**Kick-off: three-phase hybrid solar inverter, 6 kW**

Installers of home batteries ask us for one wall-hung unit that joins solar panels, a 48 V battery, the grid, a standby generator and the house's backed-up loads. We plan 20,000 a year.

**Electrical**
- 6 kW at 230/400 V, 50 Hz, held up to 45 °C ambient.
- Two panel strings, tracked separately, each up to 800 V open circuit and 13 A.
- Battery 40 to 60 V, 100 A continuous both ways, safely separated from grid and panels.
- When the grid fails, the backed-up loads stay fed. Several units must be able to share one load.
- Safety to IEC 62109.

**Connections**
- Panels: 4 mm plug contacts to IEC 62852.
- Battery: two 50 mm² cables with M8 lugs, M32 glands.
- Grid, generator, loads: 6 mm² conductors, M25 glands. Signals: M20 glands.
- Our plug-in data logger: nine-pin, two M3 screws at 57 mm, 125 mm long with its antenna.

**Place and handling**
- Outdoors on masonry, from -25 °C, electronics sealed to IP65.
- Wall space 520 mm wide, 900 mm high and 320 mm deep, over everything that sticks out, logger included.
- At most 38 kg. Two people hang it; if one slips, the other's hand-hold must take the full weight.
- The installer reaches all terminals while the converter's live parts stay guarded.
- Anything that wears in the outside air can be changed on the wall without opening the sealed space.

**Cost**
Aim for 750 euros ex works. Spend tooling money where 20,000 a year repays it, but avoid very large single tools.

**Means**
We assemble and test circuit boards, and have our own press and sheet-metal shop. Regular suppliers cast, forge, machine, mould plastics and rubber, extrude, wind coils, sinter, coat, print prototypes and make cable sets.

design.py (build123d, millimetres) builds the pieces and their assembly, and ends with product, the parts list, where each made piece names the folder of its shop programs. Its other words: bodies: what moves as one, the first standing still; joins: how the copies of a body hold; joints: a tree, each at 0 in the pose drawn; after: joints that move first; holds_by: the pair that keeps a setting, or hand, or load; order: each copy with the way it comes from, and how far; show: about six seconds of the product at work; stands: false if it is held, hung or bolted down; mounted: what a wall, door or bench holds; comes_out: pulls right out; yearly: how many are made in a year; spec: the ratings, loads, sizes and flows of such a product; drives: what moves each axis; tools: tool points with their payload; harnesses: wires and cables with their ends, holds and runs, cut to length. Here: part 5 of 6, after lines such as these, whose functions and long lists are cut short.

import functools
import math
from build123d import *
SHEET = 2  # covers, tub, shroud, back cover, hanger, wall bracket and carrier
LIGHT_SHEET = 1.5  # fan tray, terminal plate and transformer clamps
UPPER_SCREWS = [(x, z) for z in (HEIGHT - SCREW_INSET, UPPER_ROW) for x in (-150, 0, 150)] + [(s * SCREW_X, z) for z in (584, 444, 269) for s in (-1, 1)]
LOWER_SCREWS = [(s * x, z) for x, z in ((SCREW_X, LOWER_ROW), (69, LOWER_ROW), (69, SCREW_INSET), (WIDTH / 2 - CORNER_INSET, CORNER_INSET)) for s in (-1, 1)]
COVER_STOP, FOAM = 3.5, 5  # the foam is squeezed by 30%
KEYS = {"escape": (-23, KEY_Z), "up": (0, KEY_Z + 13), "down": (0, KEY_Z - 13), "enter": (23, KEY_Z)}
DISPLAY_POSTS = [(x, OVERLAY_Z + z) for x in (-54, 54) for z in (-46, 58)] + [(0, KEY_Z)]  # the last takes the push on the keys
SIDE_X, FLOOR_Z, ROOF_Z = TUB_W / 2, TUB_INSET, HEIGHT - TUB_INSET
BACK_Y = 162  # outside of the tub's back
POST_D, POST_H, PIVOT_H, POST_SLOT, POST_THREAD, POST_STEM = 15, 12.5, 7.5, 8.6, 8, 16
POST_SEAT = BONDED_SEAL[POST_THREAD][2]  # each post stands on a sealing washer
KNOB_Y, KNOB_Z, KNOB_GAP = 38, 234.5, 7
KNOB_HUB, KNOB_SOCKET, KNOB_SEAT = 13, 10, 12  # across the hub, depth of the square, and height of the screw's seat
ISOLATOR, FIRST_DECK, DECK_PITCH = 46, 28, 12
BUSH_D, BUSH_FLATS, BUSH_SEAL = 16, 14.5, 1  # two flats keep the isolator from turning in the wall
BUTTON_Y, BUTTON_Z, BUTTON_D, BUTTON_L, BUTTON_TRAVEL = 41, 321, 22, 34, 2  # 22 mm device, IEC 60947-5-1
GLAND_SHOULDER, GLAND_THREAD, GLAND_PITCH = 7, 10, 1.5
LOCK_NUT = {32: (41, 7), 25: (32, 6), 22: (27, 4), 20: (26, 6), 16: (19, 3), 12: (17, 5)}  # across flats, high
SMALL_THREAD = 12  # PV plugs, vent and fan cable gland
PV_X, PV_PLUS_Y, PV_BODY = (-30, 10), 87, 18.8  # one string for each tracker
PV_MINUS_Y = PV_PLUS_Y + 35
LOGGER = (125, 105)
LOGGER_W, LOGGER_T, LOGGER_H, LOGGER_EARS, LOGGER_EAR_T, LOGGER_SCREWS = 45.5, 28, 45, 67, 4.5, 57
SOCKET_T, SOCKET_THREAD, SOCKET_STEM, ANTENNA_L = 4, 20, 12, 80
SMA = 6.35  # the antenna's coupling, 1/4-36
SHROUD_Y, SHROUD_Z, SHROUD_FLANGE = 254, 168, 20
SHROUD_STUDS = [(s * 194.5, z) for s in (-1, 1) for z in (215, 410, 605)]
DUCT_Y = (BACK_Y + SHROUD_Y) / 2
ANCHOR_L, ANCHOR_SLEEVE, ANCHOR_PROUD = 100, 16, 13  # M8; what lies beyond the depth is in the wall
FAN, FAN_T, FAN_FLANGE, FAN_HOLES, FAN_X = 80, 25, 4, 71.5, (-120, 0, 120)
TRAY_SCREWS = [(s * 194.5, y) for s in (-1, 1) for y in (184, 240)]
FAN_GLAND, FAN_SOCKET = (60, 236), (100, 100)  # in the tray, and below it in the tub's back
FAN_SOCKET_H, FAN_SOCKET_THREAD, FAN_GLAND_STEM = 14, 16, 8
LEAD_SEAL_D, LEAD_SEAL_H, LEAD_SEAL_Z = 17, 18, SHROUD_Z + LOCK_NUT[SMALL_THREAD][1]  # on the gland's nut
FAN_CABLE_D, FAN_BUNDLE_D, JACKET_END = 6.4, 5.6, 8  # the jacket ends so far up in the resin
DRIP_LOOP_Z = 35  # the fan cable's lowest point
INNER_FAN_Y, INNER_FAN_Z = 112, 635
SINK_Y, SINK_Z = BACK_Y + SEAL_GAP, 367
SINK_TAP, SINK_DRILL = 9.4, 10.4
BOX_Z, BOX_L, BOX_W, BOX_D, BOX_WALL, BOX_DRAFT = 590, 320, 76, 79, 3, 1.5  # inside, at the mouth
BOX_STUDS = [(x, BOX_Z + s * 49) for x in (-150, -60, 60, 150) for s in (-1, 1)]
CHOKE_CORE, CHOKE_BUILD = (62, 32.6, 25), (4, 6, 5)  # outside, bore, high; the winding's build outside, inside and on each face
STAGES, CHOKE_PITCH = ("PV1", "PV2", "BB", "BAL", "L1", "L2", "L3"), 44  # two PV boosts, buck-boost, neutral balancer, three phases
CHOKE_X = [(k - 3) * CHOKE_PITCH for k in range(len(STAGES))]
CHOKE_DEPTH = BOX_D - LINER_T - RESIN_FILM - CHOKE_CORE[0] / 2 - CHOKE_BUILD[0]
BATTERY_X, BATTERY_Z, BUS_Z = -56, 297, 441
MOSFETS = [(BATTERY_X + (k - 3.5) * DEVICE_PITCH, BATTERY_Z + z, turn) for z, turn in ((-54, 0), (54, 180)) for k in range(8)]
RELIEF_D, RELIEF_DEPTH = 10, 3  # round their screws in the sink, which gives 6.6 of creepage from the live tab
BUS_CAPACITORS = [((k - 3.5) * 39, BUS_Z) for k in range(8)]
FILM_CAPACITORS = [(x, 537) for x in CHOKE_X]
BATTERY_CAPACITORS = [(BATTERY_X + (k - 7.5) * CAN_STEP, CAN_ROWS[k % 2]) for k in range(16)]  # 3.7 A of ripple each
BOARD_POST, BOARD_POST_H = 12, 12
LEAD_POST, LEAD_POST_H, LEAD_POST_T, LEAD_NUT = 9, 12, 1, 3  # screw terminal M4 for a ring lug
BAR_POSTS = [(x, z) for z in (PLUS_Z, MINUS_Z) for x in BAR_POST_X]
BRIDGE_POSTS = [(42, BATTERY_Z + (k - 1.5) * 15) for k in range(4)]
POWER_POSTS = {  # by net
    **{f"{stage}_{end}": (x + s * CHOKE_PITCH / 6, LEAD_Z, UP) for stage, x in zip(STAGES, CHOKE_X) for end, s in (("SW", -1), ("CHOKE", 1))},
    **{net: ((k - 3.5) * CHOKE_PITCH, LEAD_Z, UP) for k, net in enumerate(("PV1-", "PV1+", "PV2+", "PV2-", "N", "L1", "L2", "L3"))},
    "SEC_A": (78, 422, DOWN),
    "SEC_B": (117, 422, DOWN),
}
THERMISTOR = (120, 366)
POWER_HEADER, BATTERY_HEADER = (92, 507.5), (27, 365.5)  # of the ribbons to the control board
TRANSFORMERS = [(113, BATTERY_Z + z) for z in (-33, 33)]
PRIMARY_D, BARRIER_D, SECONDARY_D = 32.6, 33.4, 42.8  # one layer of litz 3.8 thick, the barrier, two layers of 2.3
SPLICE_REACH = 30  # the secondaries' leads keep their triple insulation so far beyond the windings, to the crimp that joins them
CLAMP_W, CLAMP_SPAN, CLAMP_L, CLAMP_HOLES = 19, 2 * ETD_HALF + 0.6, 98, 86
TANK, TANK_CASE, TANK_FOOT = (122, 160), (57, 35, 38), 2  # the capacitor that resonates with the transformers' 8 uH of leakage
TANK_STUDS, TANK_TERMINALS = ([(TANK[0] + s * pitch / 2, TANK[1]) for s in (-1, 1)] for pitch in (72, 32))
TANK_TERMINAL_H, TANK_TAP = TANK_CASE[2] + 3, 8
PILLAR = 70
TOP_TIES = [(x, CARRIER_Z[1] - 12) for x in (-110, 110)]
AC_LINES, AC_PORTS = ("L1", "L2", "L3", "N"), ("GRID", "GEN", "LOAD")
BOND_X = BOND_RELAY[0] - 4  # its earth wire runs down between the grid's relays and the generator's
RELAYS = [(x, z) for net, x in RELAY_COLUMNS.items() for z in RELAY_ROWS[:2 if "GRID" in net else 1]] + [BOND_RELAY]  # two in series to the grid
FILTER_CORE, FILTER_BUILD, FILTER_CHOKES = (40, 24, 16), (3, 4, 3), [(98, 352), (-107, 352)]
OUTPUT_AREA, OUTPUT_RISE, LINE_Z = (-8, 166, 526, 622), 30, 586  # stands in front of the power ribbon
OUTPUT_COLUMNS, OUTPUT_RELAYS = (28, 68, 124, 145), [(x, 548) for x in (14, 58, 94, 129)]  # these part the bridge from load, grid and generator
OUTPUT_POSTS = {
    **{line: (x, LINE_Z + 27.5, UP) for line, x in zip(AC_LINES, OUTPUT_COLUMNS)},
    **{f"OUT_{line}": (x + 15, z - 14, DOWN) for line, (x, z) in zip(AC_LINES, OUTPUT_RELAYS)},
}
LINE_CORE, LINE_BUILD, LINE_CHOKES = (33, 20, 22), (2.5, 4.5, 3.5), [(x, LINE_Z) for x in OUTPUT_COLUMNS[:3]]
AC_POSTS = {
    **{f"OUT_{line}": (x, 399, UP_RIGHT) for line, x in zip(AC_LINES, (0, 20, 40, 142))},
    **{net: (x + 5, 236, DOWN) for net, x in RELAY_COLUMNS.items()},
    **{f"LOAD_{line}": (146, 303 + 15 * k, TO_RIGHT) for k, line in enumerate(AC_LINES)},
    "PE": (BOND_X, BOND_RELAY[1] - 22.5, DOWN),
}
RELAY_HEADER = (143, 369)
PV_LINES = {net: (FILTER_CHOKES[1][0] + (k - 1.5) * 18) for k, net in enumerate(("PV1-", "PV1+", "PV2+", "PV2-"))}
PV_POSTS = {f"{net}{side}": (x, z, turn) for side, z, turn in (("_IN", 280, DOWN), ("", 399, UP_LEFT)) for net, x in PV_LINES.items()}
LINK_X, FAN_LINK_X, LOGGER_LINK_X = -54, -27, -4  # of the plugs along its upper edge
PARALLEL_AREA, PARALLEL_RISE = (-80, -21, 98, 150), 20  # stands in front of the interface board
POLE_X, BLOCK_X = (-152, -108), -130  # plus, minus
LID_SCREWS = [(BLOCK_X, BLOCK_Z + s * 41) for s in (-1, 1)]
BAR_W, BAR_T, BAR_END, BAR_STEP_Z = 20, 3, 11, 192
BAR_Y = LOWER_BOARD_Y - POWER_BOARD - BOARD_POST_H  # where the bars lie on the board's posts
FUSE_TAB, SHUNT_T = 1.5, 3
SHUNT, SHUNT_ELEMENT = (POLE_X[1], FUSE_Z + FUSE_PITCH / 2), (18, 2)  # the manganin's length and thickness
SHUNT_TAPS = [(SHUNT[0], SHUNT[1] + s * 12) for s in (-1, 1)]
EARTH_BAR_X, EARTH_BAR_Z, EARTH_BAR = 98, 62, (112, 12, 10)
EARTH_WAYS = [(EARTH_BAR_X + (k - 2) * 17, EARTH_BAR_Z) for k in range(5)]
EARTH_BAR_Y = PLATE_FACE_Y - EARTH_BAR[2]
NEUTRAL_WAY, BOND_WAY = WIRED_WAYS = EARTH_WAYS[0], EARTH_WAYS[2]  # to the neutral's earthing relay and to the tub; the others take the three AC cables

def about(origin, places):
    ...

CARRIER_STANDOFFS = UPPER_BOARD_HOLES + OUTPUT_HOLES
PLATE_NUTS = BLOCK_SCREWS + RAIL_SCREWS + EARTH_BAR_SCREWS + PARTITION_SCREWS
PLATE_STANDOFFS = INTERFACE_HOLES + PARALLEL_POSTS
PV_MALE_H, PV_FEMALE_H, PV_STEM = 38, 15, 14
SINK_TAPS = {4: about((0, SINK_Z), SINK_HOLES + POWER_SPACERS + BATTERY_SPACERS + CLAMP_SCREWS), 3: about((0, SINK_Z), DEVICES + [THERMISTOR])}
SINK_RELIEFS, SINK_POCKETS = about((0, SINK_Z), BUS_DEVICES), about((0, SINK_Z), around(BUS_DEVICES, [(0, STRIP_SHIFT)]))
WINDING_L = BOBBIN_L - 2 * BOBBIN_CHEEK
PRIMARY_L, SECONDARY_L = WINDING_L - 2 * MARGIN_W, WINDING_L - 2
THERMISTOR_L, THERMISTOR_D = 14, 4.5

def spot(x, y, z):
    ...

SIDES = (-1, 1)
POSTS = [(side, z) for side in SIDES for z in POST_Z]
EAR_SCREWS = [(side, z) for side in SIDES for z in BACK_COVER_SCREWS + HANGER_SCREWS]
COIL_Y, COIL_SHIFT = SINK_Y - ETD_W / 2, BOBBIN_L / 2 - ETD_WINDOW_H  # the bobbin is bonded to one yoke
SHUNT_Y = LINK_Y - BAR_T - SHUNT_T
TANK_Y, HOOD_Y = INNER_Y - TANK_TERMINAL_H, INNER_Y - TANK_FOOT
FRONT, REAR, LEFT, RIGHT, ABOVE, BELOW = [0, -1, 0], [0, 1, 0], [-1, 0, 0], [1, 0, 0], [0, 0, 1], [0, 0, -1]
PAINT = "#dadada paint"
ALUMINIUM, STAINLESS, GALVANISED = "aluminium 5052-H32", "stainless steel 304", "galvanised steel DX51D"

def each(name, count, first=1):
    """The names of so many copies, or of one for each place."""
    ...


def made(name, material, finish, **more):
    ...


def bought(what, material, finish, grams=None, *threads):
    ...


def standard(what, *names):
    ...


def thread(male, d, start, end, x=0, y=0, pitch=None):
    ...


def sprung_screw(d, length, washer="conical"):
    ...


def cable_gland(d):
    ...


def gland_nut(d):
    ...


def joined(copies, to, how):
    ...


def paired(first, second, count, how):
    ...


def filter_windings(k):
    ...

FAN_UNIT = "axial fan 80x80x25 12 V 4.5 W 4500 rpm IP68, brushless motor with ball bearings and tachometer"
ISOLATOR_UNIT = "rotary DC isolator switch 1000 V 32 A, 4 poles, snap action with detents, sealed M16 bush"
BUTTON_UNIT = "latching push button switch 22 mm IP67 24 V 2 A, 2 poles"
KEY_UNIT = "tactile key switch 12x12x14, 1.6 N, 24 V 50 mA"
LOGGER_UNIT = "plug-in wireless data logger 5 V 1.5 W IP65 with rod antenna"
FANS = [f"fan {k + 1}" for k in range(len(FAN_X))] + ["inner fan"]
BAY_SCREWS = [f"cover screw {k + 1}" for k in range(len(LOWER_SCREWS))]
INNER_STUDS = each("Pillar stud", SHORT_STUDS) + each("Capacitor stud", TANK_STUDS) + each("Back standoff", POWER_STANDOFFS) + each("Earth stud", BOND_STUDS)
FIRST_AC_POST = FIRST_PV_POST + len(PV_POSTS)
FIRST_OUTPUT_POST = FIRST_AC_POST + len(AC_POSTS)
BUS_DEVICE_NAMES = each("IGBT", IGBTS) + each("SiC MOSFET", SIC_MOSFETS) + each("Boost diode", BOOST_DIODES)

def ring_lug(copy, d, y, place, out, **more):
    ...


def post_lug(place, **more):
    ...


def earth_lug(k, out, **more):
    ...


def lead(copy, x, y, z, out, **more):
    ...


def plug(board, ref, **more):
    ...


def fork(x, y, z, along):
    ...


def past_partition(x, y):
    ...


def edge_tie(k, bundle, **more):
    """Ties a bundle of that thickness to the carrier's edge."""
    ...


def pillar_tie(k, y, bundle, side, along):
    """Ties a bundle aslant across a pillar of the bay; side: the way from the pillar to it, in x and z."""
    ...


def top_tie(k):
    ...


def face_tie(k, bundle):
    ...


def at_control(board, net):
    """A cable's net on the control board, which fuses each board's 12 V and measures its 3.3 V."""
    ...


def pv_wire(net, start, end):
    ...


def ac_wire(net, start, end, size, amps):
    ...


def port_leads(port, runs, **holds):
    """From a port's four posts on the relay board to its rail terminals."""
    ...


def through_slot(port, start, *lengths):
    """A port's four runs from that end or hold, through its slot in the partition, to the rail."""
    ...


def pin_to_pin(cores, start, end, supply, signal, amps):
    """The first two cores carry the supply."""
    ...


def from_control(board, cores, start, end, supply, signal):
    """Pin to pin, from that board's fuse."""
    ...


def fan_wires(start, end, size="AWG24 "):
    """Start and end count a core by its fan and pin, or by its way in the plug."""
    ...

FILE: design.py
def ribbon(board, nets, header, way, *run):
    """From a board's header, which it leaves upward, to that header of the control board, which it leaves that way."""
    def core(pin, net):
        name = net if net == at_control(board, net) else f"{net}>{at_control(board, net)}"
        return [name, str(pin), str(pin), "grey" if pin > 1 else "red", round(FEEDS[board][0] / nets.count(net), 2) if net in ("+12V", "GND") else 0.02]

    return {
        "name": f"{board} ribbon",
        "after": UPPER_DECK if board == "Relay" else LOWER_DECK,
        "ends": {"board": plug(board, "P1", exit=ABOVE), "control": plug("Control", header, exit=way, after=UPPER_DECK, keyed="polarising nose; wired pin to pin")},
        "runs": [["board", *run, "control"]],
        "cables": [{"kind": f"ribbon {len(nets)}-way", "from": "board", "to": "control", "cores": [core(*pair) for pair in enumerate(nets, 1)]}],
    }


def choke_leads(k, stage):
    x, top = CHOKE_X[k], SINK_Y + CHOKE_DEPTH - CHOKE_CORE[0] / 2 - CHOKE_BUILD[0]
    return {
        "name": f"{stage} choke",
        "after": LOWER_DECK,
        "ends": {
            "coil": lead(f"Choke winding-{k + 1}", x, top, BOX_Z, FRONT, row=RIGHT, pitch=4.2),
            **{end: post_lug(POWER_POSTS[f"{stage}_{end}"]) for end in ("SW", "CHOKE")},
        },
        "holds": {"fork": fork(x, top - 11, BOX_Z, FRONT)},
        "runs": [["coil", 11, "fork"], ["fork", 39, "SW"], ["fork", 39, "CHOKE"]],
        "wires": [[f"{stage}_{end}", f"coil.{pin}", f"{end}.1", "2.5 mm2 silicone white", CHOKE_AMPS if stage == "BB" else 13] for pin, end in enumerate(("SW", "CHOKE"), 1)],
    }


def transformer_lead(winding, k, end, side, depth=0, **more):
    """From the left (-1) or right end of a winding, through the lower (-1) or upper notch of its bobbin. The primary's ends cross the margin in sleeves"""
    (x, z), (length, d) = TRANSFORMERS[k - 1], {"Primary": (WINDING_L, BARRIER_D), "Secondary": (SECONDARY_L, (BARRIER_D + SECONDARY_D) / 2)}[winding]
    return lead(f"{winding} winding-{k}", x + COIL_SHIFT + end * length / 2, COIL_Y + depth, z + side * d / 2, [end, 0, 0], **more)


def primary_leads(k, side):
    posts = {leg: 2 * k - 2 + n for n, leg in enumerate("AB")}
    return {
        "name": f"Primary {k}",
        "after": LOWER_DECK,
        "ends": {
            "coil": transformer_lead("Primary", k, -1, side, row=REAR, pitch=8),
            **{leg: ring_lug(f"Board post-{len(BAR_POSTS) + n + 1}", 5, BAR_Y, BRIDGE_POSTS[n], RIGHT) for leg, n in posts.items()},
        },
        "runs": [["coil", 41, leg] for leg in posts],
        "wires": [[f"SW_{leg}", f"coil.{pin}", f"{leg}.1", "16 mm2 silicone white", PRIMARY_AMPS] for pin, leg in enumerate(posts, 1)],
    }


LOWER_DECK, UPPER_DECK, TOP_DECK, BAY = "Lower board screw-1", "Upper board screw-1", "Output board screw-1", "Plate screw-1"  # the steps after which wires are fitted
OPEN_BAY = "Bay pillar-1"  # what runs behind the terminal plate is laid and tied before it goes in
PV_POLES, PV_ROWS = ("PV1+", "PV1-", "PV2+", "PV2-"), [("+", "plus", PV_PLUS_Y), ("-", "minus", PV_MINUS_Y)]  # the isolator's decks, and the rows of plugs
PRIMARY_AMPS, SECONDARY_AMPS, CHOKE_AMPS = 68, 17, 15  # in each transformer, and in the buck-boost's choke, at 120 A
FEEDS = {  # the control board's 12 V outlets: amps without end, and the fuse
    "Power": (1.5, 3), "Battery": (0.6, 1.5), "Relay": (1.2, 2), "Output": (0.5, 1), "Interface": (1.5, 2.5), "Display": (0.2, 1), "Parallel": (0.1, 0.5), "Test": (0.02, 0.5),
}
CONTROL_AMPS = round(sum(amps for amps, _ in FEEDS.values()) + 0.4 + 0.3, 1)  # with the inner fan and the controllers
ISOLATOR_TOP, ISOLATOR_BOTTOM = (
    {"on": "Isolator-1", "by": "ferrule", "at": spot(SHEET - SIDE_X + FIRST_DECK + 1.5 * DECK_PITCH, KNOB_Y, KNOB_Z + s * ISOLATOR / 2), "out": [0, 0, s], "row": RIGHT, "pitch": DECK_PITCH}
    for s in (1, -1)
)
AC_COLOURS, PORT_AMPS = dict(zip(AC_LINES, ("brown", "black", "grey", "blue"))), 22  # a port carries 13 A of load and 9 A of charge

# The nets on the cables between the boards, from pin 1. Switching signals are 3.3 V, high for on; each board makes its own 3.3 V
POWER_RIBBON = """
    I_PV1 V_PV1+ I_PV2 V_PV2+ I_BB V_BUS- I_BAL V_N I_L1 V_L1 I_L2 V_L2 I_L3 V_L3 +3V3 GND
    GND PWM_L1_HI PWM_L1_LO PWM_L1_OUT PWM_L1_MID GND PWM_L2_HI PWM_L2_LO PWM_L2_OUT PWM_L2_MID GND PWM_L3_HI PWM_L3_LO PWM_L3_OUT PWM_L3_MID GND
    +12V +12V +12V GND PWM_SEC_POS PWM_SEC_NEG PWM_BAL_HI PWM_BAL_LO GND PWM_BB_HI PWM_BB_LO PWM_PV2 PWM_PV1 GND V_BUS+ V_LINK NTC_SINK GND
""".split()
BATTERY_RIBBON = "V_BAT+ V_BAT- I_BAT+ I_BAT- GND NTC_BAT BAT_OFF GND PWM_A_HI PWM_B_HI PWM_A_LO PWM_B_LO GND GND +12V +12V".split()
RELAY_RIBBON = """
    I_LEAK LEAK_TEST GND +12V +12V GND RELAY_OUTER RELAY_INNER RELAY_GEN RELAY_BOND +3V3 GND
    I_GEN_L3 I_GEN_L2 I_GEN_L1 I_GRID_L1 I_GRID_L2 I_GRID_L3 V_GEN_N V_GEN_L3 V_GEN_L2 V_GEN_L1 V_GRID_N V_GRID_L3 V_GRID_L2 V_GRID_L1
""".split()
SUPPLY_CORES = {"+12V": "red", "GND": "black", "BUTTON": "white", "CHARGE_COIL": "blue"}
TEST_CORES = {"+12V": "red", "RISO": "black"}
OUTPUT_CORES = {"+12V": "red", "OUTPUT_COILS": "blue"}
DISPLAY_CORES = {"+12V": "red", "GND": "black", "TO_DISPLAY": "white", "FROM_DISPLAY": "green"}
INTERFACE_CORES = {"+12V": "red", "GND": "black", "TO_INTERFACE": "white", "FROM_INTERFACE": "green", "CT_REF": "blue", "CT1": "brown", "CT2": "orange", "CT3": "grey"}
PARALLEL_CORES = {"+12V": "red", "GND": "black", "SHARE_TX": "white", "SHARE_RX": "green", "SYNC_OUT": "yellow", "SYNC_IN": "blue"}
LOGGER_CORES = {"LOGGER_5V": "red", "GND": "black", "TO_LOGGER": "white", "FROM_LOGGER": "green"}
FAN_CORES = {"FAN_PLUS{}": "red", "GND": "black", "TACH{}": "yellow"}  # of each fan
INNER_FAN_CORES = {net.format(""): colour for net, colour in FAN_CORES.items()}

HARNESSES = [
    {
        "name": "Earth",
        "after": OPEN_BAY,
        "ends": {"bar": ring_lug("Earth bar-1", 5, EARTH_BAR_Y, BOND_WAY, BELOW, after=BAY), "tub": earth_lug(1, LEFT)},
        "runs": [["bar", 120, spot(BOND_WAY[0], 98, 26), "tub"]],
        "wires": [["PE", "bar.1", "tub.1", "6 mm2 green-yellow"]],
    },
    {
        "name": "Neutral earth",
        "after": OPEN_BAY,
        "ends": {"bar": ring_lug("Earth bar-1", 5, EARTH_BAR_Y, NEUTRAL_WAY, BELOW, after=BAY), "relay": post_lug(AC_POSTS["PE"], after=UPPER_DECK)},
        "holds": {"lower": pillar_tie(3, 137, 5, (1, 0), [0, 1, 1]), "upper": pillar_tie(4, 137, 5, (1, 0), [0, -1, 1])},
        "runs": [["bar", 105, spot(NEUTRAL_WAY[0], 94, 26), "lower", 115, "upper", 185, spot(48, 105, 195), spot(BOND_X, 62, 222), "relay"]],
        "wires": [["PE", "bar.1", "relay.1", "6 mm2 green-yellow"]],
    },
    {
        "name": "Carrier earth",
        "after": OPEN_BAY,
        "ends": {"carrier": earth_lug(3, BELOW, after="Carrier screw-1"), "tub": earth_lug(2, ABOVE)},
        "runs": [["carrier", 130, spot(-70, 96, 202), "tub"]],
        "wires": [["PE", "carrier.1", "tub.1", "6 mm2 green-yellow"]],
    },
    {
        "name": "PV inlet",  # its crimped contacts click into the mounted plugs from inside
        "after": OPEN_BAY,
        "ends": {
            **{f"PV{k}{sign}": lead(f"PV {pole} plug-{k}", x, y, FLOOR_Z + PV_STEM, ABOVE) for sign, pole, y in PV_ROWS for k, x in enumerate(PV_X, 1)},
            "isolator": {**ISOLATOR_TOP, "after": "Isolator nut-1"},
        },
        "holds": {
            "fork": fork(-70, 114, 106, [-3, 0, 1]),
            "tie": pillar_tie(2, 122, 10, (0, -1), [-1, -1, 0]),
            "edge": edge_tie(0, 10, after=UPPER_DECK),
        },
        "runs": [
            *[[net, length, "fork"] for net, length in zip(PV_POLES, (118, 108, 145, 135))],
            {"via": ["fork", 85, "tie", 140, spot(-182, 108, 180), "edge", 125, spot(-175, 65, 300), "isolator"], "cover": "ties"},
        ],
        "wires": [pv_wire(f"{net}_PLUG", f"{net}.1", f"isolator.{pin}") for pin, net in enumerate(PV_POLES, 1)],
    },
    {
        "name": "PV switched",
        "after": "Isolator nut-1",
        "ends": {"isolator": ISOLATOR_BOTTOM, **{net: post_lug(PV_POSTS[f"{net}_IN"]) for net in PV_POLES}},
        "holds": {"fork": fork(FILTER_CHOKES[1][0], 48, 212, ABOVE)},
        "runs": [{"via": ["isolator", 75, "fork"], "cover": "ties"}, *[["fork", length, net] for net, length in zip(PV_LINES, (70, 64, 64, 70))]],
        "wires": [pv_wire(f"{net}_IN", f"isolator.{pin}", f"{net}.1") for pin, net in enumerate(PV_POLES, 1)],
    },
    {
        "name": "PV filtered",
        "after": LOWER_DECK,
        "ends": {
            **{f"filter {net}": post_lug(PV_POSTS[net], after=UPPER_DECK) for net in PV_LINES},
            **{f"boost {net}": post_lug(POWER_POSTS[net]) for net in PV_LINES},
        },
        "holds": {
            "gather": fork(-172, 56, 412, LEFT),
            "lower": edge_tie(2, 10, after=UPPER_DECK),
            "upper": edge_tie(3, 10, after=UPPER_DECK),
            "spread": fork(-172, 112, 608, RIGHT),
            "second": top_tie(0),
        },
        "runs": [
            *[[f"filter {net}", 34 + 20 * k, "gather"] for k, net in enumerate(PV_LINES)],
            {"via": ["gather", 60, "lower", 88, "upper", 75, "spread"], "cover": "ties"},
            ["spread", 55, "boost PV1-"], ["spread", 90, "boost PV1+"],
            ["spread", 65, "second", 78, "boost PV2+"], ["second", 116, "boost PV2-"],
        ],
        "wires": [pv_wire(net, f"filter {net}.1", f"boost {net}.1") for net in PV_LINES],
    },
    *[choke_leads(k, stage) for k, stage in enumerate(STAGES)],
    primary_leads(1, 1),
    primary_leads(2, -1),
    {
        "name": "Secondary start",
        "after": LOWER_DECK,
        "ends": {"coil": transformer_lead("Secondary", 2, -1, 1, -5), "post": post_lug(POWER_POSTS["SEC_A"])},
        "runs": [["coil", 78, spot(80, 127, 385), "post"]],
        "wires": [["SEC_A", "coil.1", "post.1", "4 mm2 silicone white", SECONDARY_AMPS]],
    },
    {
        "name": "Secondary link",  # the windings' own leads, crimped together under adhesive-lined shrink tube
        "after": "Clamp screw-1",
        "ends": {
            "lower": transformer_lead("Secondary", 1, 1, 1, 5),
            "upper": transformer_lead("Secondary", 2, 1, -1, 5),
            "crimp": {"by": "splice", **fork(TRANSFORMERS[0][0] + SECONDARY_L / 2 + SPLICE_REACH, COIL_Y + 5, BATTERY_Z, RIGHT)},
        },
        "runs": [{"via": [end, 35, "crimp"], "cover": "shrink"} for end in ("lower", "upper")],
        "wires": [["SEC_LINK", f"{end}.1", "crimp.1", "4 mm2 silicone white", SECONDARY_AMPS] for end in ("lower", "upper")],
    },
    {
        "name": "Secondary finish",
        "after": LOWER_DECK,
        "ends": {"coil": transformer_lead("Secondary", 1, 1, -1, -5), "capacitor": ring_lug("Resonant capacitor-1", 4, TANK_Y, TANK_TERMINALS[0], [1, 0, 1])},
        "runs": [["coil", 104, "capacitor"]],
        "wires": [["SEC_TANK", "coil.1", "capacitor.1", "4 mm2 silicone white", SECONDARY_AMPS]],
    },
    {
        "name": "Tank return",
        "after": LOWER_DECK,
        "ends": {"capacitor": ring_lug("Resonant capacitor-1", 4, TANK_Y, TANK_TERMINALS[1], ABOVE), "post": post_lug(POWER_POSTS["SEC_B"])},
        "holds": {
            f"dab {k}": {"by": "glue", "on": f"Transformer clamp-{k}", "at": spot(x + CLAMP_SPAN / 2 + LIGHT_SHEET + 2.7, COIL_Y - 15, z), "along": ABOVE}
            for k, (x, z) in enumerate(TRANSFORMERS, 1)
        },
        "runs": [["capacitor", 100, "dab 1", 67, "dab 2", 95, "post"]],
        "wires": [["SEC_B", "capacitor.1", "post.1", "4 mm2 silicone white", SECONDARY_AMPS]],
    },
    {
        "name": "Sink sensor",
        "after": LOWER_DECK,
        "ends": {"sensor": lead("Thermistor-1", THERMISTOR[0] + THERMISTOR_L, SINK_Y - THERMISTOR_D / 2, THERMISTOR[1], RIGHT, row=ABOVE), "board": plug("Power", "P3")},
        "runs": [{"via": ["sensor", 65, spot(152, 135, 367), "board"], "cover": "twisted"}],
        "wires": [[net, f"sensor.{pin}", f"board.{pin}", "AWG26 PTFE black", 0.001] for pin, net in enumerate(("NTC_SINK", "GND"), 1)],
    },
    {
        "name": "Shunt sense",
        "after": "Shunt-1",
        "ends": {**{pole: ring_lug("Shunt-1", 3, SHUNT_Y, tap, [3, 0, 1]) for pole, tap in zip(("minus", "plus"), SHUNT_TAPS)}, "board": plug("Battery", "P3")},
        "holds": {"fork": fork(-93, 66, 180, ABOVE), "tie": {"tie": "Minus busbar-1", "at": spot(POLE_X[1] + BAR_W / 2 + 2, 105, BAR_STEP_Z), "along": REAR}},
        "runs": [["minus", 70, "fork"], ["plus", 43, "fork"], {"via": ["fork", 50, "tie", 100, spot(-70, 122, 232), "board"], "cover": "twisted"}],
        "wires": [["SHUNT+", "plus.1", "board.1", "AWG22 white", 0.001], ["SHUNT-", "minus.1", "board.2", "AWG22 blue", 0.001]],
    },
    {
        "name": "Battery feed",
        "after": "Shunt-1",
        "ends": {"source": plug("Battery", "P2"), "supply": plug("Supply", "P1", after=UPPER_DECK)},
        "holds": {"edge": edge_tie(1, 5, after=UPPER_DECK)},
        "runs": [{"via": ["source", 115, spot(-160, 112, 305), spot(-186, 100, 335), "edge", 145, spot(-196, 55, 405), spot(-178, 42, 440), "supply"], "cover": "twisted"}],
        "wires": [["BAT_FUSED", "source.1", "supply.1", "AWG18 red", 2.7], ["BAT-", "source.2", "supply.2", "AWG18 black", 2.7]],
    },
    {
        "name": "Bus feed",
        "after": LOWER_DECK,
        "ends": {"source": plug("Power", "P2"), "supply": plug("Supply", "P2", after=UPPER_DECK)},
        "runs": [{"via": ["source", 150, spot(-180, 110, 455), spot(-198, 85, 475), spot(-182, 45, 483), "supply"], "cover": "twisted"}],
        "wires": [["BUS_FUSED", "source.1", "supply.1", "AWG20 1000 V red", 0.5], ["BUS-", "source.2", "supply.2", "AWG20 1000 V black", 0.5]],
    },
    {
        "name": "Button",
        "after": "Button nut-1",
        "ends": {"button": lead("Button body-1", BUTTON_L - SIDE_X, BUTTON_Y, BUTTON_Z, RIGHT, row=ABOVE, pitch=3), "supply": plug("Supply", "P4")},
        "runs": [{"via": ["button", 150, spot(-150, 36, 370), "supply"], "cover": "sleeve"}],
        "wires": [
            [net, f"button.{k}", f"supply.{pin}", f"AWG24 {colour}", 0.03]
            for k, (net, pin, colour) in enumerate((("BATTERY_STORE", 1, "red"), ("BATTERY_VCC", 2, "orange"), ("GND", 4, "black"), ("BUTTON", 5, "white")), 1)
        ],
    },
    {
        "name": "Fans",  # the jacketed cable hangs in a drip loop and rises into an angled plug, whose seal closes on the jacket as the gland's does
        "after": "Fan nut-1",
        "ends": {
            **{f"fan{k}": lead(f"Fan frame-{k}", x + s * FAN / 2, DUCT_Y + 32, SHROUD_Z + FAN_T - 2, [s, 0, 0], row=REAR) for k, x, s in zip((1, 2, 3), FAN_X, (1, 1, -1))},
            "jacket": {"by": "strip", **fork(*FAN_GLAND, LEAD_SEAL_Z + JACKET_END, ABOVE)},
            "plug": {
                "on": "Fan socket-1", "by": "M12 12", "at": spot(FAN_SOCKET[0], BACK_Y + FAN_SOCKET_H, FAN_SOCKET[1]), "out": REAR, "exit": BELOW, "row": RIGHT,
                "fitted_in_place": True, "after": "Tray screw-1",
            },
        },
        "holds": {
            "fork": fork(*FAN_GLAND, LEAD_SEAL_Z + LEAD_SEAL_H + 2, ABOVE),
            "gland": {"by": "Fan gland-1", "at": spot(*FAN_GLAND, SHROUD_Z - 9), "along": ABOVE},
            "corner": {"tie": "Fan frame-2", "at": spot(-FAN_HOLES / 2, DUCT_Y + FAN / 2 - 2, SHROUD_Z + FAN_T + 1.7), "along": RIGHT},
        },
        "runs": [
            ["fan1", 50, "corner", 107, spot(35, 246, 200), "fork"],
            ["fan2", 23, "fork"],
            ["fan3", 23, "fork"],
            ["fork", 12, "jacket"],
            ["jacket", 22, "gland", 215, spot((FAN_GLAND[0] + FAN_SOCKET[0]) / 2, DUCT_Y + 10, DRIP_LOOP_Z), "plug"],
        ],
        "wires": fan_wires("fan{fan}.{pin}", "jacket.{way}"),
        "cables": [{"kind": "9x0.25 outdoor PUR cable", "d": FAN_CABLE_D, "from": "jacket", "to": "plug", "cores": fan_wires("{way}", "{way}", "")}],
    },
    {
        "name": "Fan feed",
        "after": OPEN_BAY,
        "ends": {"socket": lead("Fan socket-1", FAN_SOCKET[0], BACK_Y - GLAND_THREAD, FAN_SOCKET[1], FRONT, row=RIGHT, pitch=1.5), "interface": plug("Interface", "P2", after=BAY)},
        "holds": {"tie": pillar_tie(4, 124, 6.5, (1, 0), [0, -1, 1])},
        "runs": [{"via": ["socket", 105, "tie", 150, spot(15, 96, 190), spot(-15, 68, 192), *past_partition(FAN_LINK_X, 57), "interface"], "cover": "sleeve"}],
        "wires": fan_wires("interface.{way}", "socket.{way}"),
    },
    {
        "name": "Inner fan",
        "after": UPPER_DECK,
        "ends": {"fan": lead("Fan frame-4", 32, INNER_FAN_Y - FAN / 2, INNER_FAN_Z - FAN_T + 2, FRONT, row=RIGHT), "control": plug("Control", "P8")},
        "holds": {"tie": face_tie(5, 3.5)},
        "runs": [{"via": ["fan", 65, "tie", 70, "control"], "cover": "sleeve"}],
        "wires": pin_to_pin(INNER_FAN_CORES, "control", "fan", "AWG24", "AWG24", 0.4),
    },
    {
        "name": "Inverter lines",
        "after": LOWER_DECK,
        "ends": {
            **{f"filter {line}": post_lug(OUTPUT_POSTS[line], after=TOP_DECK) for line in AC_LINES},
            **{f"leg {line}": post_lug(POWER_POSTS[line]) for line in AC_LINES},
        },
        "holds": {"spread": fork(TOP_TIES[1][0], 66, 636, FRONT), "gather": fork(TOP_TIES[1][0] + 20, 96, 624, [-1, -2, 1]), "tie": top_tie(1)},
        "runs": [
            {"via": ["filter L1", 108, spot(OUTPUT_COLUMNS[0] + 6, 42, 642), spot(TOP_TIES[1][0] - 14, 48, 642), "spread"], "dressed": True},
            *[[f"filter {line}", length, "spread"] for line, length in zip(AC_LINES[1:], (63, 46, 58))],
            {"via": ["spread", 42, "gather"], "cover": "ties"},
            ["gather", 80, "leg L3"], ["gather", 80, "leg L2"],
            ["gather", 38, "tie", 78, "leg L1"], ["tie", 116, "leg N"],
        ],
        "wires": [ac_wire(line, f"leg {line}.1", f"filter {line}.1", 2.5, 13) for line in AC_LINES],
    },
    {
        "name": "Output lines",
        "after": TOP_DECK,
        "ends": {f"{side} {line}": post_lug(posts[f"OUT_{line}"]) for side, posts in (("output", OUTPUT_POSTS), ("relay", AC_POSTS)) for line in AC_LINES},
        "holds": {
            "row": fork(135, 38, 500, RIGHT),
            "gather": fork(178, 56, 494, [1, 1, -1]),
            "edge": edge_tie(5, 8.5),
            "spread": fork(176, 60, 420, [2, 0, 1]),
            "phases": fork(88, 58, 412, RIGHT),
        },
        "runs": [
            *[[f"output {line}", length, "row"] for line, length in zip(AC_LINES, (125, 80, 40))],
            *[[f"relay {line}", length, "phases"] for line, length in zip(AC_LINES, (90, 65, 44))],
            ["output N", 55, "gather"], ["relay N", 30, "spread"],
            {"via": ["row", 52, "gather", 56, "edge", 54, "spread", 91, "phases"], "cover": "ties"},
        ],
        "wires": [ac_wire(f"OUT_{line}", f"output {line}.1", f"relay {line}.1", 2.5, 13) for line in AC_LINES],
    },
    {
        "name": "Output coils",
        "after": TOP_DECK,
        "ends": {"control": plug("Control", "P10"), "output": plug("Output", "P1")},
        "runs": [{"via": ["control", 75, spot(0, 28, 530), "output"], "cover": "sleeve"}],
        "wires": from_control("Output", OUTPUT_CORES, "control", "output", "AWG24", "AWG24"),
    },
    port_leads("GRID", through_slot("GRID", "post {}", 120, 110, 100, 92)),
    port_leads("GEN", through_slot("GEN", "post {}", 82, 80, 84, 90)),
    port_leads(
        "LOAD",
        [
            *[[f"post {line}", length, "gather"] for line, length in zip(AC_LINES, (52, 66, 82, 100))],
            {"via": ["gather", 30, "edge", 42, "spread"], "cover": "ties"},
            *through_slot("LOAD", "spread", 84, 77, 71, 66),
        ],
        gather=fork(187, 80, 272, BELOW), edge=edge_tie(4, 12), spread=fork(178, 76, 208, [-1, -1, -2]),
    ),
    {
        "name": "Grid feed",
        "after": UPPER_DECK,
        "ends": {"source": plug("Relay", "P2"), "supply": plug("Supply", "P3")},
        "holds": {"lower": face_tie(3, 6), "upper": face_tie(4, 6)},
        "runs": [{"via": ["source", 145, spot(-28, 36, 395), "lower", 106, "upper", 149, spot(-35, 60, 588), spot(-100, 38, 585), "supply"], "cover": "sleeve"}],
        "wires": [ac_wire(f"AUX_{line}", f"source.{pin}", f"supply.{pin}", 0.5, 0.2) for pin, line in enumerate(AC_LINES[:3], 1)],
    },
    ribbon("Power", POWER_RIBBON, "P1", ABOVE, 115, *[spot(POWER_HEADER[0], y, z) for y, z in ((120, 520), (88, 542), (66, 530))]),
    ribbon("Battery", BATTERY_RIBBON, "P2", BELOW, 110, *[spot(BATTERY_HEADER[0], y, z) for y, z in ((122, 398), (89, 412), (72, 412))]),
    ribbon("Relay", RELAY_RIBBON, "P3", BELOW, 110, spot(RELAY_HEADER[0], 34, 408)),
    {
        "name": "Control supply",
        "after": UPPER_DECK,
        "ends": {"supply": plug("Supply", "P5"), "control": plug("Control", "P4")},
        "runs": [["supply", 60, "control"]],
        "wires": pin_to_pin(SUPPLY_CORES, "supply", "control", "AWG16", "AWG22", CONTROL_AMPS),
    },
    {
        "name": "Insulation test",
        "after": UPPER_DECK,
        "ends": {"control": plug("Control", "P6"), "filter": plug("PV filter", "J9")},
        "runs": [{"via": ["control", 130, spot(-35, 50, 420), "filter"], "cover": "sleeve"}],
        "wires": from_control("Test", TEST_CORES, "control", "filter", "AWG24", "AWG24"),
    },
    {
        "name": "Interface link",
        "after": UPPER_DECK,
        "ends": {"control": plug("Control", "P5"), "interface": plug("Interface", "P1"), "sync": plug("Control", "P9"), "parallel": plug("Parallel", "P1")},
        "holds": {
            "gather": fork(-24, 48, 438, LEFT),
            **{name: face_tie(k, 6) for k, name in enumerate(("lower", "middle", "upper"))},
            "spread": fork(LINK_X, 52, 190, BELOW),
        },
        "runs": [
            ["control", 36, "gather"], ["sync", 48, "gather"],
            {"via": ["gather", 85, spot(-50, 66, 410), "upper", 69, "middle", 66, "lower", 70, "spread"], "cover": "sleeve"},
            ["spread", 45, *past_partition(LINK_X, 56), "interface"], ["spread", 64, *past_partition(LINK_X, 40), "parallel"],
        ],
        "wires": from_control("Interface", INTERFACE_CORES, "control", "interface", "AWG22", "AWG26") + from_control("Parallel", PARALLEL_CORES, "sync", "parallel", "AWG26", "AWG26"),
    },
    {
        "name": "Display link",
        "after": UPPER_DECK,
        "ends": {"control": plug("Control", "P7"), "display": plug("Display", "P1")},
        "runs": [{"via": ["control", 185, spot(105, 34, 452), spot(128, 22, 445), spot(130, 18, 405), spot(100, 12, 378), "display"], "cover": "sleeve", "dressed": True}],  # long enough to plug in beside the open cover
        "wires": from_control("Display", DISPLAY_CORES, "control", "display", "AWG24", "AWG26"),
    },
    {
        "name": "Logger link",
        "after": OPEN_BAY,
        "ends": {"socket": lead("Logger socket-1", *LOGGER, FLOOR_Z + SOCKET_STEM, ABOVE, row=RIGHT), "interface": plug("Interface", "P3", after=BAY)},
        "holds": {"lower": pillar_tie(3, 120, 4, (0, 1), [-1, 1, 0]), "upper": pillar_tie(4, 114, 4, (-1, 0), [0, -1, 1])},
        "runs": [{"via": ["socket", 130, "lower", 120, "upper", 110, spot(5, 84, 184), *past_partition(LOGGER_LINK_X, 58), "interface"], "cover": "sleeve"}],
        "wires": pin_to_pin(LOGGER_CORES, "interface", "socket", "AWG24", "AWG26", 0.3),
    },
]

product = {
    "name": "three-phase hybrid solar inverter",
    "yearly": 20000,
    "pieces": {
        **made("Tub back", ALUMINIUM, PAINT),
        **made("Tub wall", ALUMINIUM, PAINT),
        **made("Tub flange", ALUMINIUM, PAINT),
        **made("Upper cover", ALUMINIUM, PAINT),
        **made("Wiring cover", ALUMINIUM, PAINT),
        **made("Upper gasket", "foam", "black rubber"),
        **made("Wiring gasket", "foam", "black rubber"),
        **made("Overlay", "PET", "#d2d5d4 plastic"),
        **made("Key pad", "rubber PU", "#d2d5d4 plastic"),
        **made("Window", "PC", "clear"),
        **made("Touch pad", "silicone", "clear"),
        **made("Handle", STAINLESS, "stainless steel"),
        **made("Handle post", "stainless steel 303", "stainless steel", threads=[thread(True, POST_THREAD, -POST_SEAT - SHEET, -POST_STEM)]),
        **made("Handle plate", STAINLESS, "stainless steel"),
        **made("Knob", "PA6-GF30", "black plastic"),
        **made("Shroud", ALUMINIUM, PAINT),
        **made("Fan tray", ALUMINIUM, PAINT),
        **made("Fan lead seal", "cast polyurethane", "black plastic"),
        **made("Fan bracket", ALUMINIUM, "aluminium"),
        **made("Back cover", ALUMINIUM, PAINT),
        **made("Hanger", GALVANISED, PAINT),
        **made("Wall bracket", GALVANISED, PAINT),
        **made("Heat sink", "aluminium 6063-T6", "aluminium", threads=[thread(False, d, -RELIEF_DEPTH * (p in SINK_RELIEFS), -SINK_TAP, *p) for d, places in SINK_TAPS.items() for p in places]),
        **made("Sink gasket", "foam", "black rubber"),
        **made("Box gasket", "foam", "black rubber"),
        **made("Choke box", "aluminium A380", "dark grey paint"),
        **made("Choke liner", "PBT-GF30 V0", "black plastic"),
        **made("Choke core", "powder core iron", "dark grey plastic"),
        **made("Choke winding", "copper winding", "copper"),
        **made("Potting", "cast polyurethane", "black plastic"),
        **made("Filter core", "ceramic ferrite MnZn", "dark grey plastic"),
        **made("Filter winding", "copper winding", "copper"),
        **made("Crossed filter winding", "copper winding", "copper"),
        **made("Mirrored filter winding", "copper winding", "copper"),
        **made("Right crossed winding", "copper winding", "copper"),
        **made("Filter separator", "PBT-GF30 V0", "black plastic"),
        **made("Filter base", "PBT-GF30 V0", "black plastic"),
        **made("Line pad", "PC V0", "black plastic"),
        **made("Line core", "powder core iron", "dark grey plastic"),
        **made("Line winding", "copper winding", "copper"),
        **made("Transformer core", "ceramic ferrite MnZn", "dark grey plastic"),
        **made("Bobbin", "PBT-GF30 V0", "black plastic"),
        **made("Primary winding", "copper winding", "copper"),
        **made("Primary margin", "insulation winding", "white plastic"),
        **made("Winding barrier", "insulation winding", "#e0b020 plastic"),
        **made("Secondary winding", "copper winding", "copper"),  # its litz is triple-insulated
        **made("Transformer pad", "foam", "grey rubber"),  # silicone foam, where the gaskets are closed-cell EPDM
        **made("Transformer clamp", ALUMINIUM, "aluminium"),
        **made("Flyback core", "ceramic ferrite MnZn", "dark grey plastic"),
        **made("Flyback bobbin", "PBT-GF30 V0", "black plastic"),
        **made("Battery flyback primary", "copper winding", "copper"),
        **made("Bus flyback primary", "copper winding", "copper"),
        **made("Flyback bias winding", "copper winding", "copper"),
        **made("Flyback barrier", "insulation winding", "#e0b020 plastic"),
        **made("Flyback secondary", "copper winding", "copper"),
        **made("Inner margin", "insulation winding", "white plastic"),
        **made("Outer margin", "insulation winding", "white plastic"),
        **made("Ceramic plate", "ceramic Al2O3", "white plastic"),
        **made("Post cup", "PBT-GF30 V0", "black plastic"),
        **made("Thermal strip", "silicone", "#d9a0a0 rubber"),
        **made("Back film", "PC V0", "black plastic"),
        **made("Carrier film", "PC V0", "black plastic"),
        **made("Carrier", ALUMINIUM, "aluminium"),
        **made("Terminal plate", GALVANISED, "zinc steel"),
        **made("Battery block", "PBT-GF30 V0", "black plastic"),
        **made("Battery lid", "PC V0", "clear"),
        **made("Bay partition", "PC V0", "clear"),
        **made("Capacitor hood", "PC V0", "clear"),
        **made("Battery link", "copper ETP", "tin"),
        **made("Plus busbar", "copper ETP", "tin"),
        **made("Minus busbar", "copper ETP", "tin"),
        **made("Earth bar", "brass C360", "brass", threads=[thread(False, 5, EARTH_BAR[2], 0, x - EARTH_BAR_X) for x, _ in EARTH_WAYS]),
        **made("Power board", "FR4", "green plastic"),
        **made("Battery board", "FR4", "green plastic"),
        **made("Relay board", "FR4", "green plastic"),
        **made("Output board", "FR4", "green plastic"),
        **made("PV filter board", "FR4", "green plastic"),
        **made("Control board", "FR4", "green plastic"),
        **made("Supply board", "FR4", "green plastic"),
        **made("Interface board", "FR4", "green plastic"),
        **made("Parallel board", "FR4", "green plastic"),
        **made("Display board", "FR4", "green plastic"),
        "IGBT": bought("IGBT 1200 V 40 A with freewheeling diode, TO-247", "epoxy moulding compound", "black plastic", 6),
        "SiC MOSFET": bought("SiC MOSFET 1200 V 40 milliohm, gate +15 and -5 V, TO-247", "epoxy moulding compound", "black plastic", 6),
        "Boost diode": bought("SiC diode 1200 V 20 A TO-247", "epoxy moulding compound", "black plastic", 6),
        "MOSFET": bought("MOSFET 100 V 180 A TO-247", "epoxy moulding compound", "black plastic", 6),
        "Bus capacitor": bought("electrolytic capacitor 470 uF 450 V 105 C 35x50", "aluminium 1050-H14", "black plastic", 62),
        "Battery capacitor": bought("high-ripple electrolytic capacitor 1500 uF 80 V 125 C 18x40, 4 A at 100 kHz", "aluminium 1050-H14", "#3a2420 plastic", 15),
        "Film capacitor": bought("film capacitor 5 uF 900 V DC 305 V AC, pitch 27.5", "PBT-GF30 V0", "#2f6fc0 plastic", 25),
        "Resonant capacitor": bought(
            "resonant film capacitor 1.2 uF 630 V, 25 A at 50 kHz, with feet and M4 terminals", "PBT-GF30 V0", "grey plastic", 100,
            *[thread(False, 4, TANK_TERMINAL_H, TANK_TERMINAL_H - TANK_TAP, *p) for p in about(TANK, TANK_TERMINALS)],
        ),
        **dict.fromkeys(("Relay", "Output relay"), bought("power relay 33 A 277 V, coil 12 V, contact gap 1.8", "PBT-GF30 V0", "black plastic", 21)),
        "Board post": bought("solder-in power terminal M5 100 A", "brass C360", "tin", None, thread(False, 5, BOARD_POST_H, 1)),
        "Lead post": bought("solder-in screw terminal M4 40 A", "brass C260", "tin", None, thread(False, 4, LEAD_POST_H, LEAD_POST_H - LEAD_POST_T - LEAD_NUT)),
        **dict.fromkeys(("Lug screw", "Capacitor screw", "Tray screw", "Locking screw"), sprung_screw(4, 8)),
        "Device screw": sprung_screw(3, 12),
        "Bus device screw": sprung_screw(3, 16),
        "Sink screw": sprung_screw(4, 12, "toothed"),
        "Carrier screw": sprung_screw(4, 8, "toothed"),
        "Screw sleeve": bought("polyimide insulating sleeve 3.1x3.5x9.8", "polyimide film", "#c07818 plastic"),
        "Flyback pin": bought("tinned terminal pin 1 x 12 with a waist", "phosphor bronze", "tin"),
        "Thermistor": bought("NTC thermistor 10 k in an insulated ring lug M3, with leads", "copper", "tin", 1.5),
        "Fuse": bought("strip fuse 200 A 70 V DC, M8 at 50.8", "copper", "tin", 20),
        "Shunt": bought(
            "four-terminal busbar shunt 0.2 milliohm 1% 200 A, manganin with welded copper ends, M8 at 50.8, M3 sense taps", "copper", "tin", None,
            *[thread(False, 3, SHUNT_T, 0, *p) for p in about(SHUNT, SHUNT_TAPS)],
        ),
        "Sense screw": sprung_screw(3, 5),
        "Rail": bought("DIN rail 35x7.5 slotted, 150 long", GALVANISED, "zinc steel"),
        "AC terminal": bought("DIN rail terminal block 10 mm2 57 A 1000 V", "PA6 V0", "grey plastic", 17),
        "End stop": bought("DIN rail end clamp 6 mm", "PA6 V0", "dark grey plastic", 9),
        "Screen": bought("TFT display 3.5 inch 3.3 V 0.5 W with capacitive touch glass and spacer frame", "glass", "white plastic", 60),
        "Status lamp": bought("green LED 5 mm 20 mA", "PC", "#2fae4a plastic", 0.3),
        "Alarm lamp": bought("red LED 5 mm 20 mA, milky lens", "PC", "white plastic", 0.3),
        "Key switch": bought(KEY_UNIT, "PA6", "black plastic", 0.9),
        "Key": bought(KEY_UNIT, "PA6", "black plastic", 0.5),
        "Isolator": bought(ISOLATOR_UNIT, "PA6-GF30 V0", "dark grey plastic", 170, thread(True, BUSH_D, 0, SHEET + 4, pitch=1)),

        "Isolator spindle": bought(ISOLATOR_UNIT, STAINLESS, "stainless steel", 25, thread(False, 3, SHEET + KNOB_GAP + KNOB_SOCKET, SHEET + KNOB_GAP + 2)),
        "Isolator nut": bought("panel nut M16x1", STAINLESS, "stainless steel", None, thread(False, BUSH_D, 0, LOCK_NUT[BUSH_D][1], pitch=1)),
        "Button body": bought(BUTTON_UNIT, STAINLESS, "stainless steel", 30, thread(True, BUTTON_D, 0, -20, pitch=1)),
        "Button": bought(BUTTON_UNIT, STAINLESS, "stainless steel", 5),
        "Button nut": bought("panel nut M22x1", STAINLESS, "stainless steel", None, thread(False, BUTTON_D, 0, LOCK_NUT[BUTTON_D][1], pitch=1)),
        "Fan frame": bought(FAN_UNIT, "PBT-GF30 V0", "black plastic", 70),
        "Fan rotor": bought(FAN_UNIT, "PBT-GF30 V0", "black plastic", 35),
        "Battery gland": cable_gland(32),
        "AC gland": cable_gland(25),
        "Signal gland": cable_gland(20),
        "Fan gland": {"bought": "GLAND M12", "finish": "black plastic"},
        "Fan socket": bought("M12 panel socket, 12 poles, 30 V 1.5 A IP67, with leads and O-ring", "brass C360", "nickel", 22, thread(True, FAN_SOCKET_THREAD, 0, -GLAND_THREAD)),
        "Fan socket nut": bought("panel nut M16x1.5", "brass C360", "nickel", None, thread(False, FAN_SOCKET_THREAD, 0, LOCK_NUT[FAN_SOCKET_THREAD][1])),
        "Battery gland nut": gland_nut(32),
        "AC gland nut": gland_nut(25),
        "Signal gland nut": gland_nut(20),
        "Fitting nut": gland_nut(SMALL_THREAD),
        "Fan gland nut": gland_nut(SMALL_THREAD),
        "PV plus plug": bought("PV panel connector, male, 4 mm pin, 1000 V 30 A IP68", "PC V0", "black plastic", 12, thread(True, SMALL_THREAD, 0, -PV_STEM)),
        "PV minus plug": bought("PV panel connector, female, 4 mm socket, 1000 V 30 A IP68", "PC V0", "black plastic", 11, thread(True, SMALL_THREAD, 0, -PV_STEM)),
        "Vent": bought("membrane vent M12x1.5 IP68", "PA6", "black plastic", None, thread(True, SMALL_THREAD, 0, -GLAND_THREAD)),
        "Logger socket": bought("sealed serial socket D-sub 9 IP67, M20 bush, with brass inserts M3", "PA6 V0", "black plastic", 18, thread(True, SOCKET_THREAD, 0, -12), *[thread(False, 3, SOCKET_T, 0, s * LOGGER_SCREWS / 2) for s in SIDES]),
        "Logger": bought(LOGGER_UNIT, "ASA", "black plastic", 50, thread(True, SMA, LOGGER_H, LOGGER_H + 6, pitch=0.7)),
        "Antenna": bought(LOGGER_UNIT, "ASA", "black plastic", 9, thread(False, SMA, 0, 7, pitch=0.7)),
        "Wall bumper": bought("push-in bumper 16 x 4 for a 6 hole in 2 mm sheet", "rubber EPDM", "black rubber"),
        "Grommet": bought("grommet 14 bore for a 20 hole in 2 mm sheet", "rubber EPDM", "black rubber"),
        **dict.fromkeys(("Carrier trim", "Plate trim"), bought("clip-on edge trim for sheet of 1.5 to 2, 40 long", "rubber EPDM", "black rubber")),
        "Blind nut": bought("closed-end self-clinching nut M5 with 3.5 collar", STAINLESS, "stainless steel", None, thread(False, 5, COVER_STOP, COVER_STOP - 12)),
        "Board spacer": bought("hexagon spacer M4x12 male-female", "brass C360", "nickel", None, thread(True, 4, 0, -6), thread(False, 4, 12, 4)),
        "Parallel spacer": bought("hexagon spacer M4x20 male-female", "brass C360", "nickel", None, thread(True, 4, 0, -8), thread(False, 4, PARALLEL_RISE, PARALLEL_RISE - 8)),
        "Output spacer": bought("hexagon spacer M4x30 male-female", "brass C360", "nickel", None, thread(True, 4, 0, -8), thread(False, 4, OUTPUT_RISE, OUTPUT_RISE - 8)),
        "Wall anchor": bought("injection anchor for brick and concrete: threaded rod M8x100, perforated sleeve 16x85 and resin", STAINLESS, "stainless steel", 54, thread(True, 8, ANCHOR_PROUD, -SHEET)),
        "Carrier pillar": bought("hexagon spacer M4x70 male-female", "free-cutting steel 11SMnPb30", "zinc steel", None, thread(True, 4, 0, -10), thread(False, 4, PILLAR, PILLAR - 8)),
        **dict.fromkeys(("Bay pillar", "Top pillar"), bought("hexagon spacer M4x70 female-female", "free-cutting steel 11SMnPb30", "zinc steel", None, thread(False, 4, 0, 10), thread(False, 4, PILLAR, PILLAR - 8))),
        "Handle seal": bought("bonded sealing washer M8", STAINLESS, "stainless steel"),
        "Handle pin": bought("coiled spring pin 3x14", STAINLESS, "stainless steel"),
        "Sink sleeve": bought("spacer sleeve 4.3x7x2", STAINLESS, "stainless steel"),
        "Box sleeve": bought("spacer sleeve 5.3x8x2", STAINLESS, "stainless steel"),
        "Earth bolt toothed washer": bought("toothed lock washer M6", STAINLESS, "stainless steel"),
        "Earth bolt spring washer": bought("conical spring washer M6", STAINLESS, "stainless steel"),
        "Stud washer": bought("conical spring washer M8", STAINLESS, "stainless steel"),
        **dict.fromkeys(("Post washer", "Earth stud washer", "Earth way washer"), bought("conical spring washer M5", STAINLESS, "stainless steel")),
        **standard("ISO4762 M5x12", "Upper cover screw", "Wiring cover screw"),
        **standard("ISO7045 M3x8", "Display screw", "Knob screw", "Logger screw", "Thermistor screw", "Lid screw"),
        **standard("ISO7045 M4x12", "Fan screw"),
        **standard("ISO7045 M4x8", "Side screw", "Clamp screw", "Lower board screw"),
        **standard("ISO7045 M4x8", "Plate screw", "Interface screw", "Rail screw", "Upper board screw", "Output board screw", "Parallel screw", "Partition screw"),
        **standard("ISO7045 M4x16", "Earth bar screw"),
        **standard("ISO7045 M4x20", "Block screw"),
        **standard("ISO7045 M5x10", "Earth way screw", "Post screw"),
        **standard("STUD M6x20", "Earth bolt"),
        **standard("ISO4017 M8x25", "Battery stud"),
        **standard("ISO10511 M4", "Capacitor nut", "Fan bracket nut", "Fan nut"),
        **standard("ISO7040 M5", "Box nut", "Shroud nut"),
        **standard("ISO7040 M8", "Handle nut"),
        **standard("ISO4032 M5", "Earth stud nut"),
        **standard("ISO4032 M6", "Earth bolt nut"),
        **standard("ISO4032 M8", "Stud nut", "Anchor nut"),
        **standard("ISO4035 M8", "Stud lock nut"),
        **standard("ISO7089 M4", "Capacitor washer", "Partition washer"),
        **standard("ISO7089 M6", "Earth bolt washer"),
        **standard("ISO7089 M8", "Anchor washer"),
        "Block insert": bought("INSERT M3x6", "brass C360", "brass"),
        **standard("CLINCH M4", "Side clinch nut", "Tray clinch nut", "Plate clinch nut"),
        **standard("STANDOFF M4x10", "Back standoff", "Plate standoff", "Carrier standoff"),
        **standard("STANDOFF M3x14", "Display standoff"),
        **standard("STUD M5x16", "Back stud", "Earth stud"),
        **standard("STUD M4x10", "Pillar stud"),
        **standard("STUD M4x12", "Capacitor stud"),
    },
    "bodies": {
        "housing": ["Tub back-1"],
        "knob": ["Isolator spindle-1", "Knob-1", "Knob screw-1"],
        "button": ["Button-1"],
        "left handle": ["Handle-1"],
        "right handle": ["Handle-2"],
        "wiring cover": ["Wiring cover-1", "Wiring gasket-1"],
        **{name: [copy] for name, copy in zip(BAY_SCREWS, each("Wiring cover screw", BAY_SCREWS))},
        **{f"{name} key": [copy] for name, copy in zip(KEYS, each("Key", KEYS))},
        **{name: [copy] for name, copy in zip(FANS, each("Fan rotor", FANS))},
    },
    "joins": [
        *joined(["Tub back-1", "Tub flange-1"], "Tub wall-1", "weld"),  # TIG, tight all round
        *joined(each("Blind nut", UPPER_SCREWS + LOWER_SCREWS), "Tub flange-1", "press"),
        *joined(each("Back stud", SHROUD_STUDS + BOX_STUDS) + INNER_STUDS, "Tub back-1", "press"),
        ["Earth bolt-1", "Tub wall-1", "press"],
        *joined(each("Display standoff", DISPLAY_POSTS), "Upper cover-1", "press"),
        *joined(each("Side clinch nut", EAR_SCREWS) + each("Tray clinch nut", TRAY_SCREWS), "Shroud-1", "press"),
        *joined(each("Plate clinch nut", PLATE_NUTS) + each("Plate standoff", PLATE_STANDOFFS), "Terminal plate-1", "press"),
        *joined(each("Block insert", LID_SCREWS), "Battery block-1", "press"),  # set in hot
        *joined(each("Carrier standoff", CARRIER_STANDOFFS) + ["Earth stud-3"], "Carrier-1", "press"),
        *paired("Handle pin", "Handle post", POSTS, "press"),
        *joined(["Overlay-1", "Window-1", "Upper gasket-1"], "Upper cover-1", "glue"),
        *joined(each("Key pad", KEYS), "Overlay-1", "glue"),
        ["Wiring gasket-1", "Wiring cover-1", "glue"],
        ["Touch pad-1", "Screen-1", "glue"],
        ["Fan lead seal-1", "Fan gland nut-1", "glue"],  # cast on
        ["Back film-1", "Tub back-1", "glue"],
        ["Carrier film-1", "Carrier-1", "glue"],
        *joined(["Choke liner-1", "Potting-1"], "Choke box-1", "glue"),
        *joined(each("Choke winding", CHOKE_X), "Potting-1", "glue"),  # cast in
        *paired("Choke winding", "Choke core", CHOKE_X, "glue"),  # bonded by their varnish
        *[join for k in (1, 2) for join in joined([*filter_windings(k), f"Filter separator-{k}", f"Filter base-{k}"], f"Filter core-{k}", "glue")],
        *paired("Line winding", "Line core", LINE_CHOKES, "glue"),
        *paired("Primary winding", "Bobbin", TRANSFORMERS, "glue"),
        *[join for k in (1, 2) for join in joined(each("Primary margin", 2, 2 * k - 1), f"Bobbin-{k}", "glue")],
        *paired("Winding barrier", "Primary winding", TRANSFORMERS, "glue"),
        *paired("Secondary winding", "Winding barrier", TRANSFORMERS, "glue"),
        *joined(["Bobbin-1", "Transformer core-2", "Transformer pad-1"], "Transformer core-1", "glue"),  # the pads are self-adhesive
        *joined(["Bobbin-2", "Transformer core-4", "Transformer pad-2"], "Transformer core-3", "glue"),
        *joined(BUS_DEVICE_NAMES + each("Bus capacitor", BUS_CAPACITORS) + each("Film capacitor", FILM_CAPACITORS), "Power board-1", "solder"),
        *joined(each("MOSFET", MOSFETS) + each("Battery capacitor", BATTERY_CAPACITORS) + each("Board post", BAR_POSTS + BRIDGE_POSTS), "Battery board-1", "solder"),
        *joined(each("Relay", RELAYS) + filter_windings(1) + each("Lead post", AC_POSTS, FIRST_AC_POST), "Relay board-1", "solder"),
        *joined(each("Output relay", OUTPUT_RELAYS) + each("Line winding", LINE_CHOKES) + each("Lead post", OUTPUT_POSTS, FIRST_OUTPUT_POST), "Output board-1", "solder"),
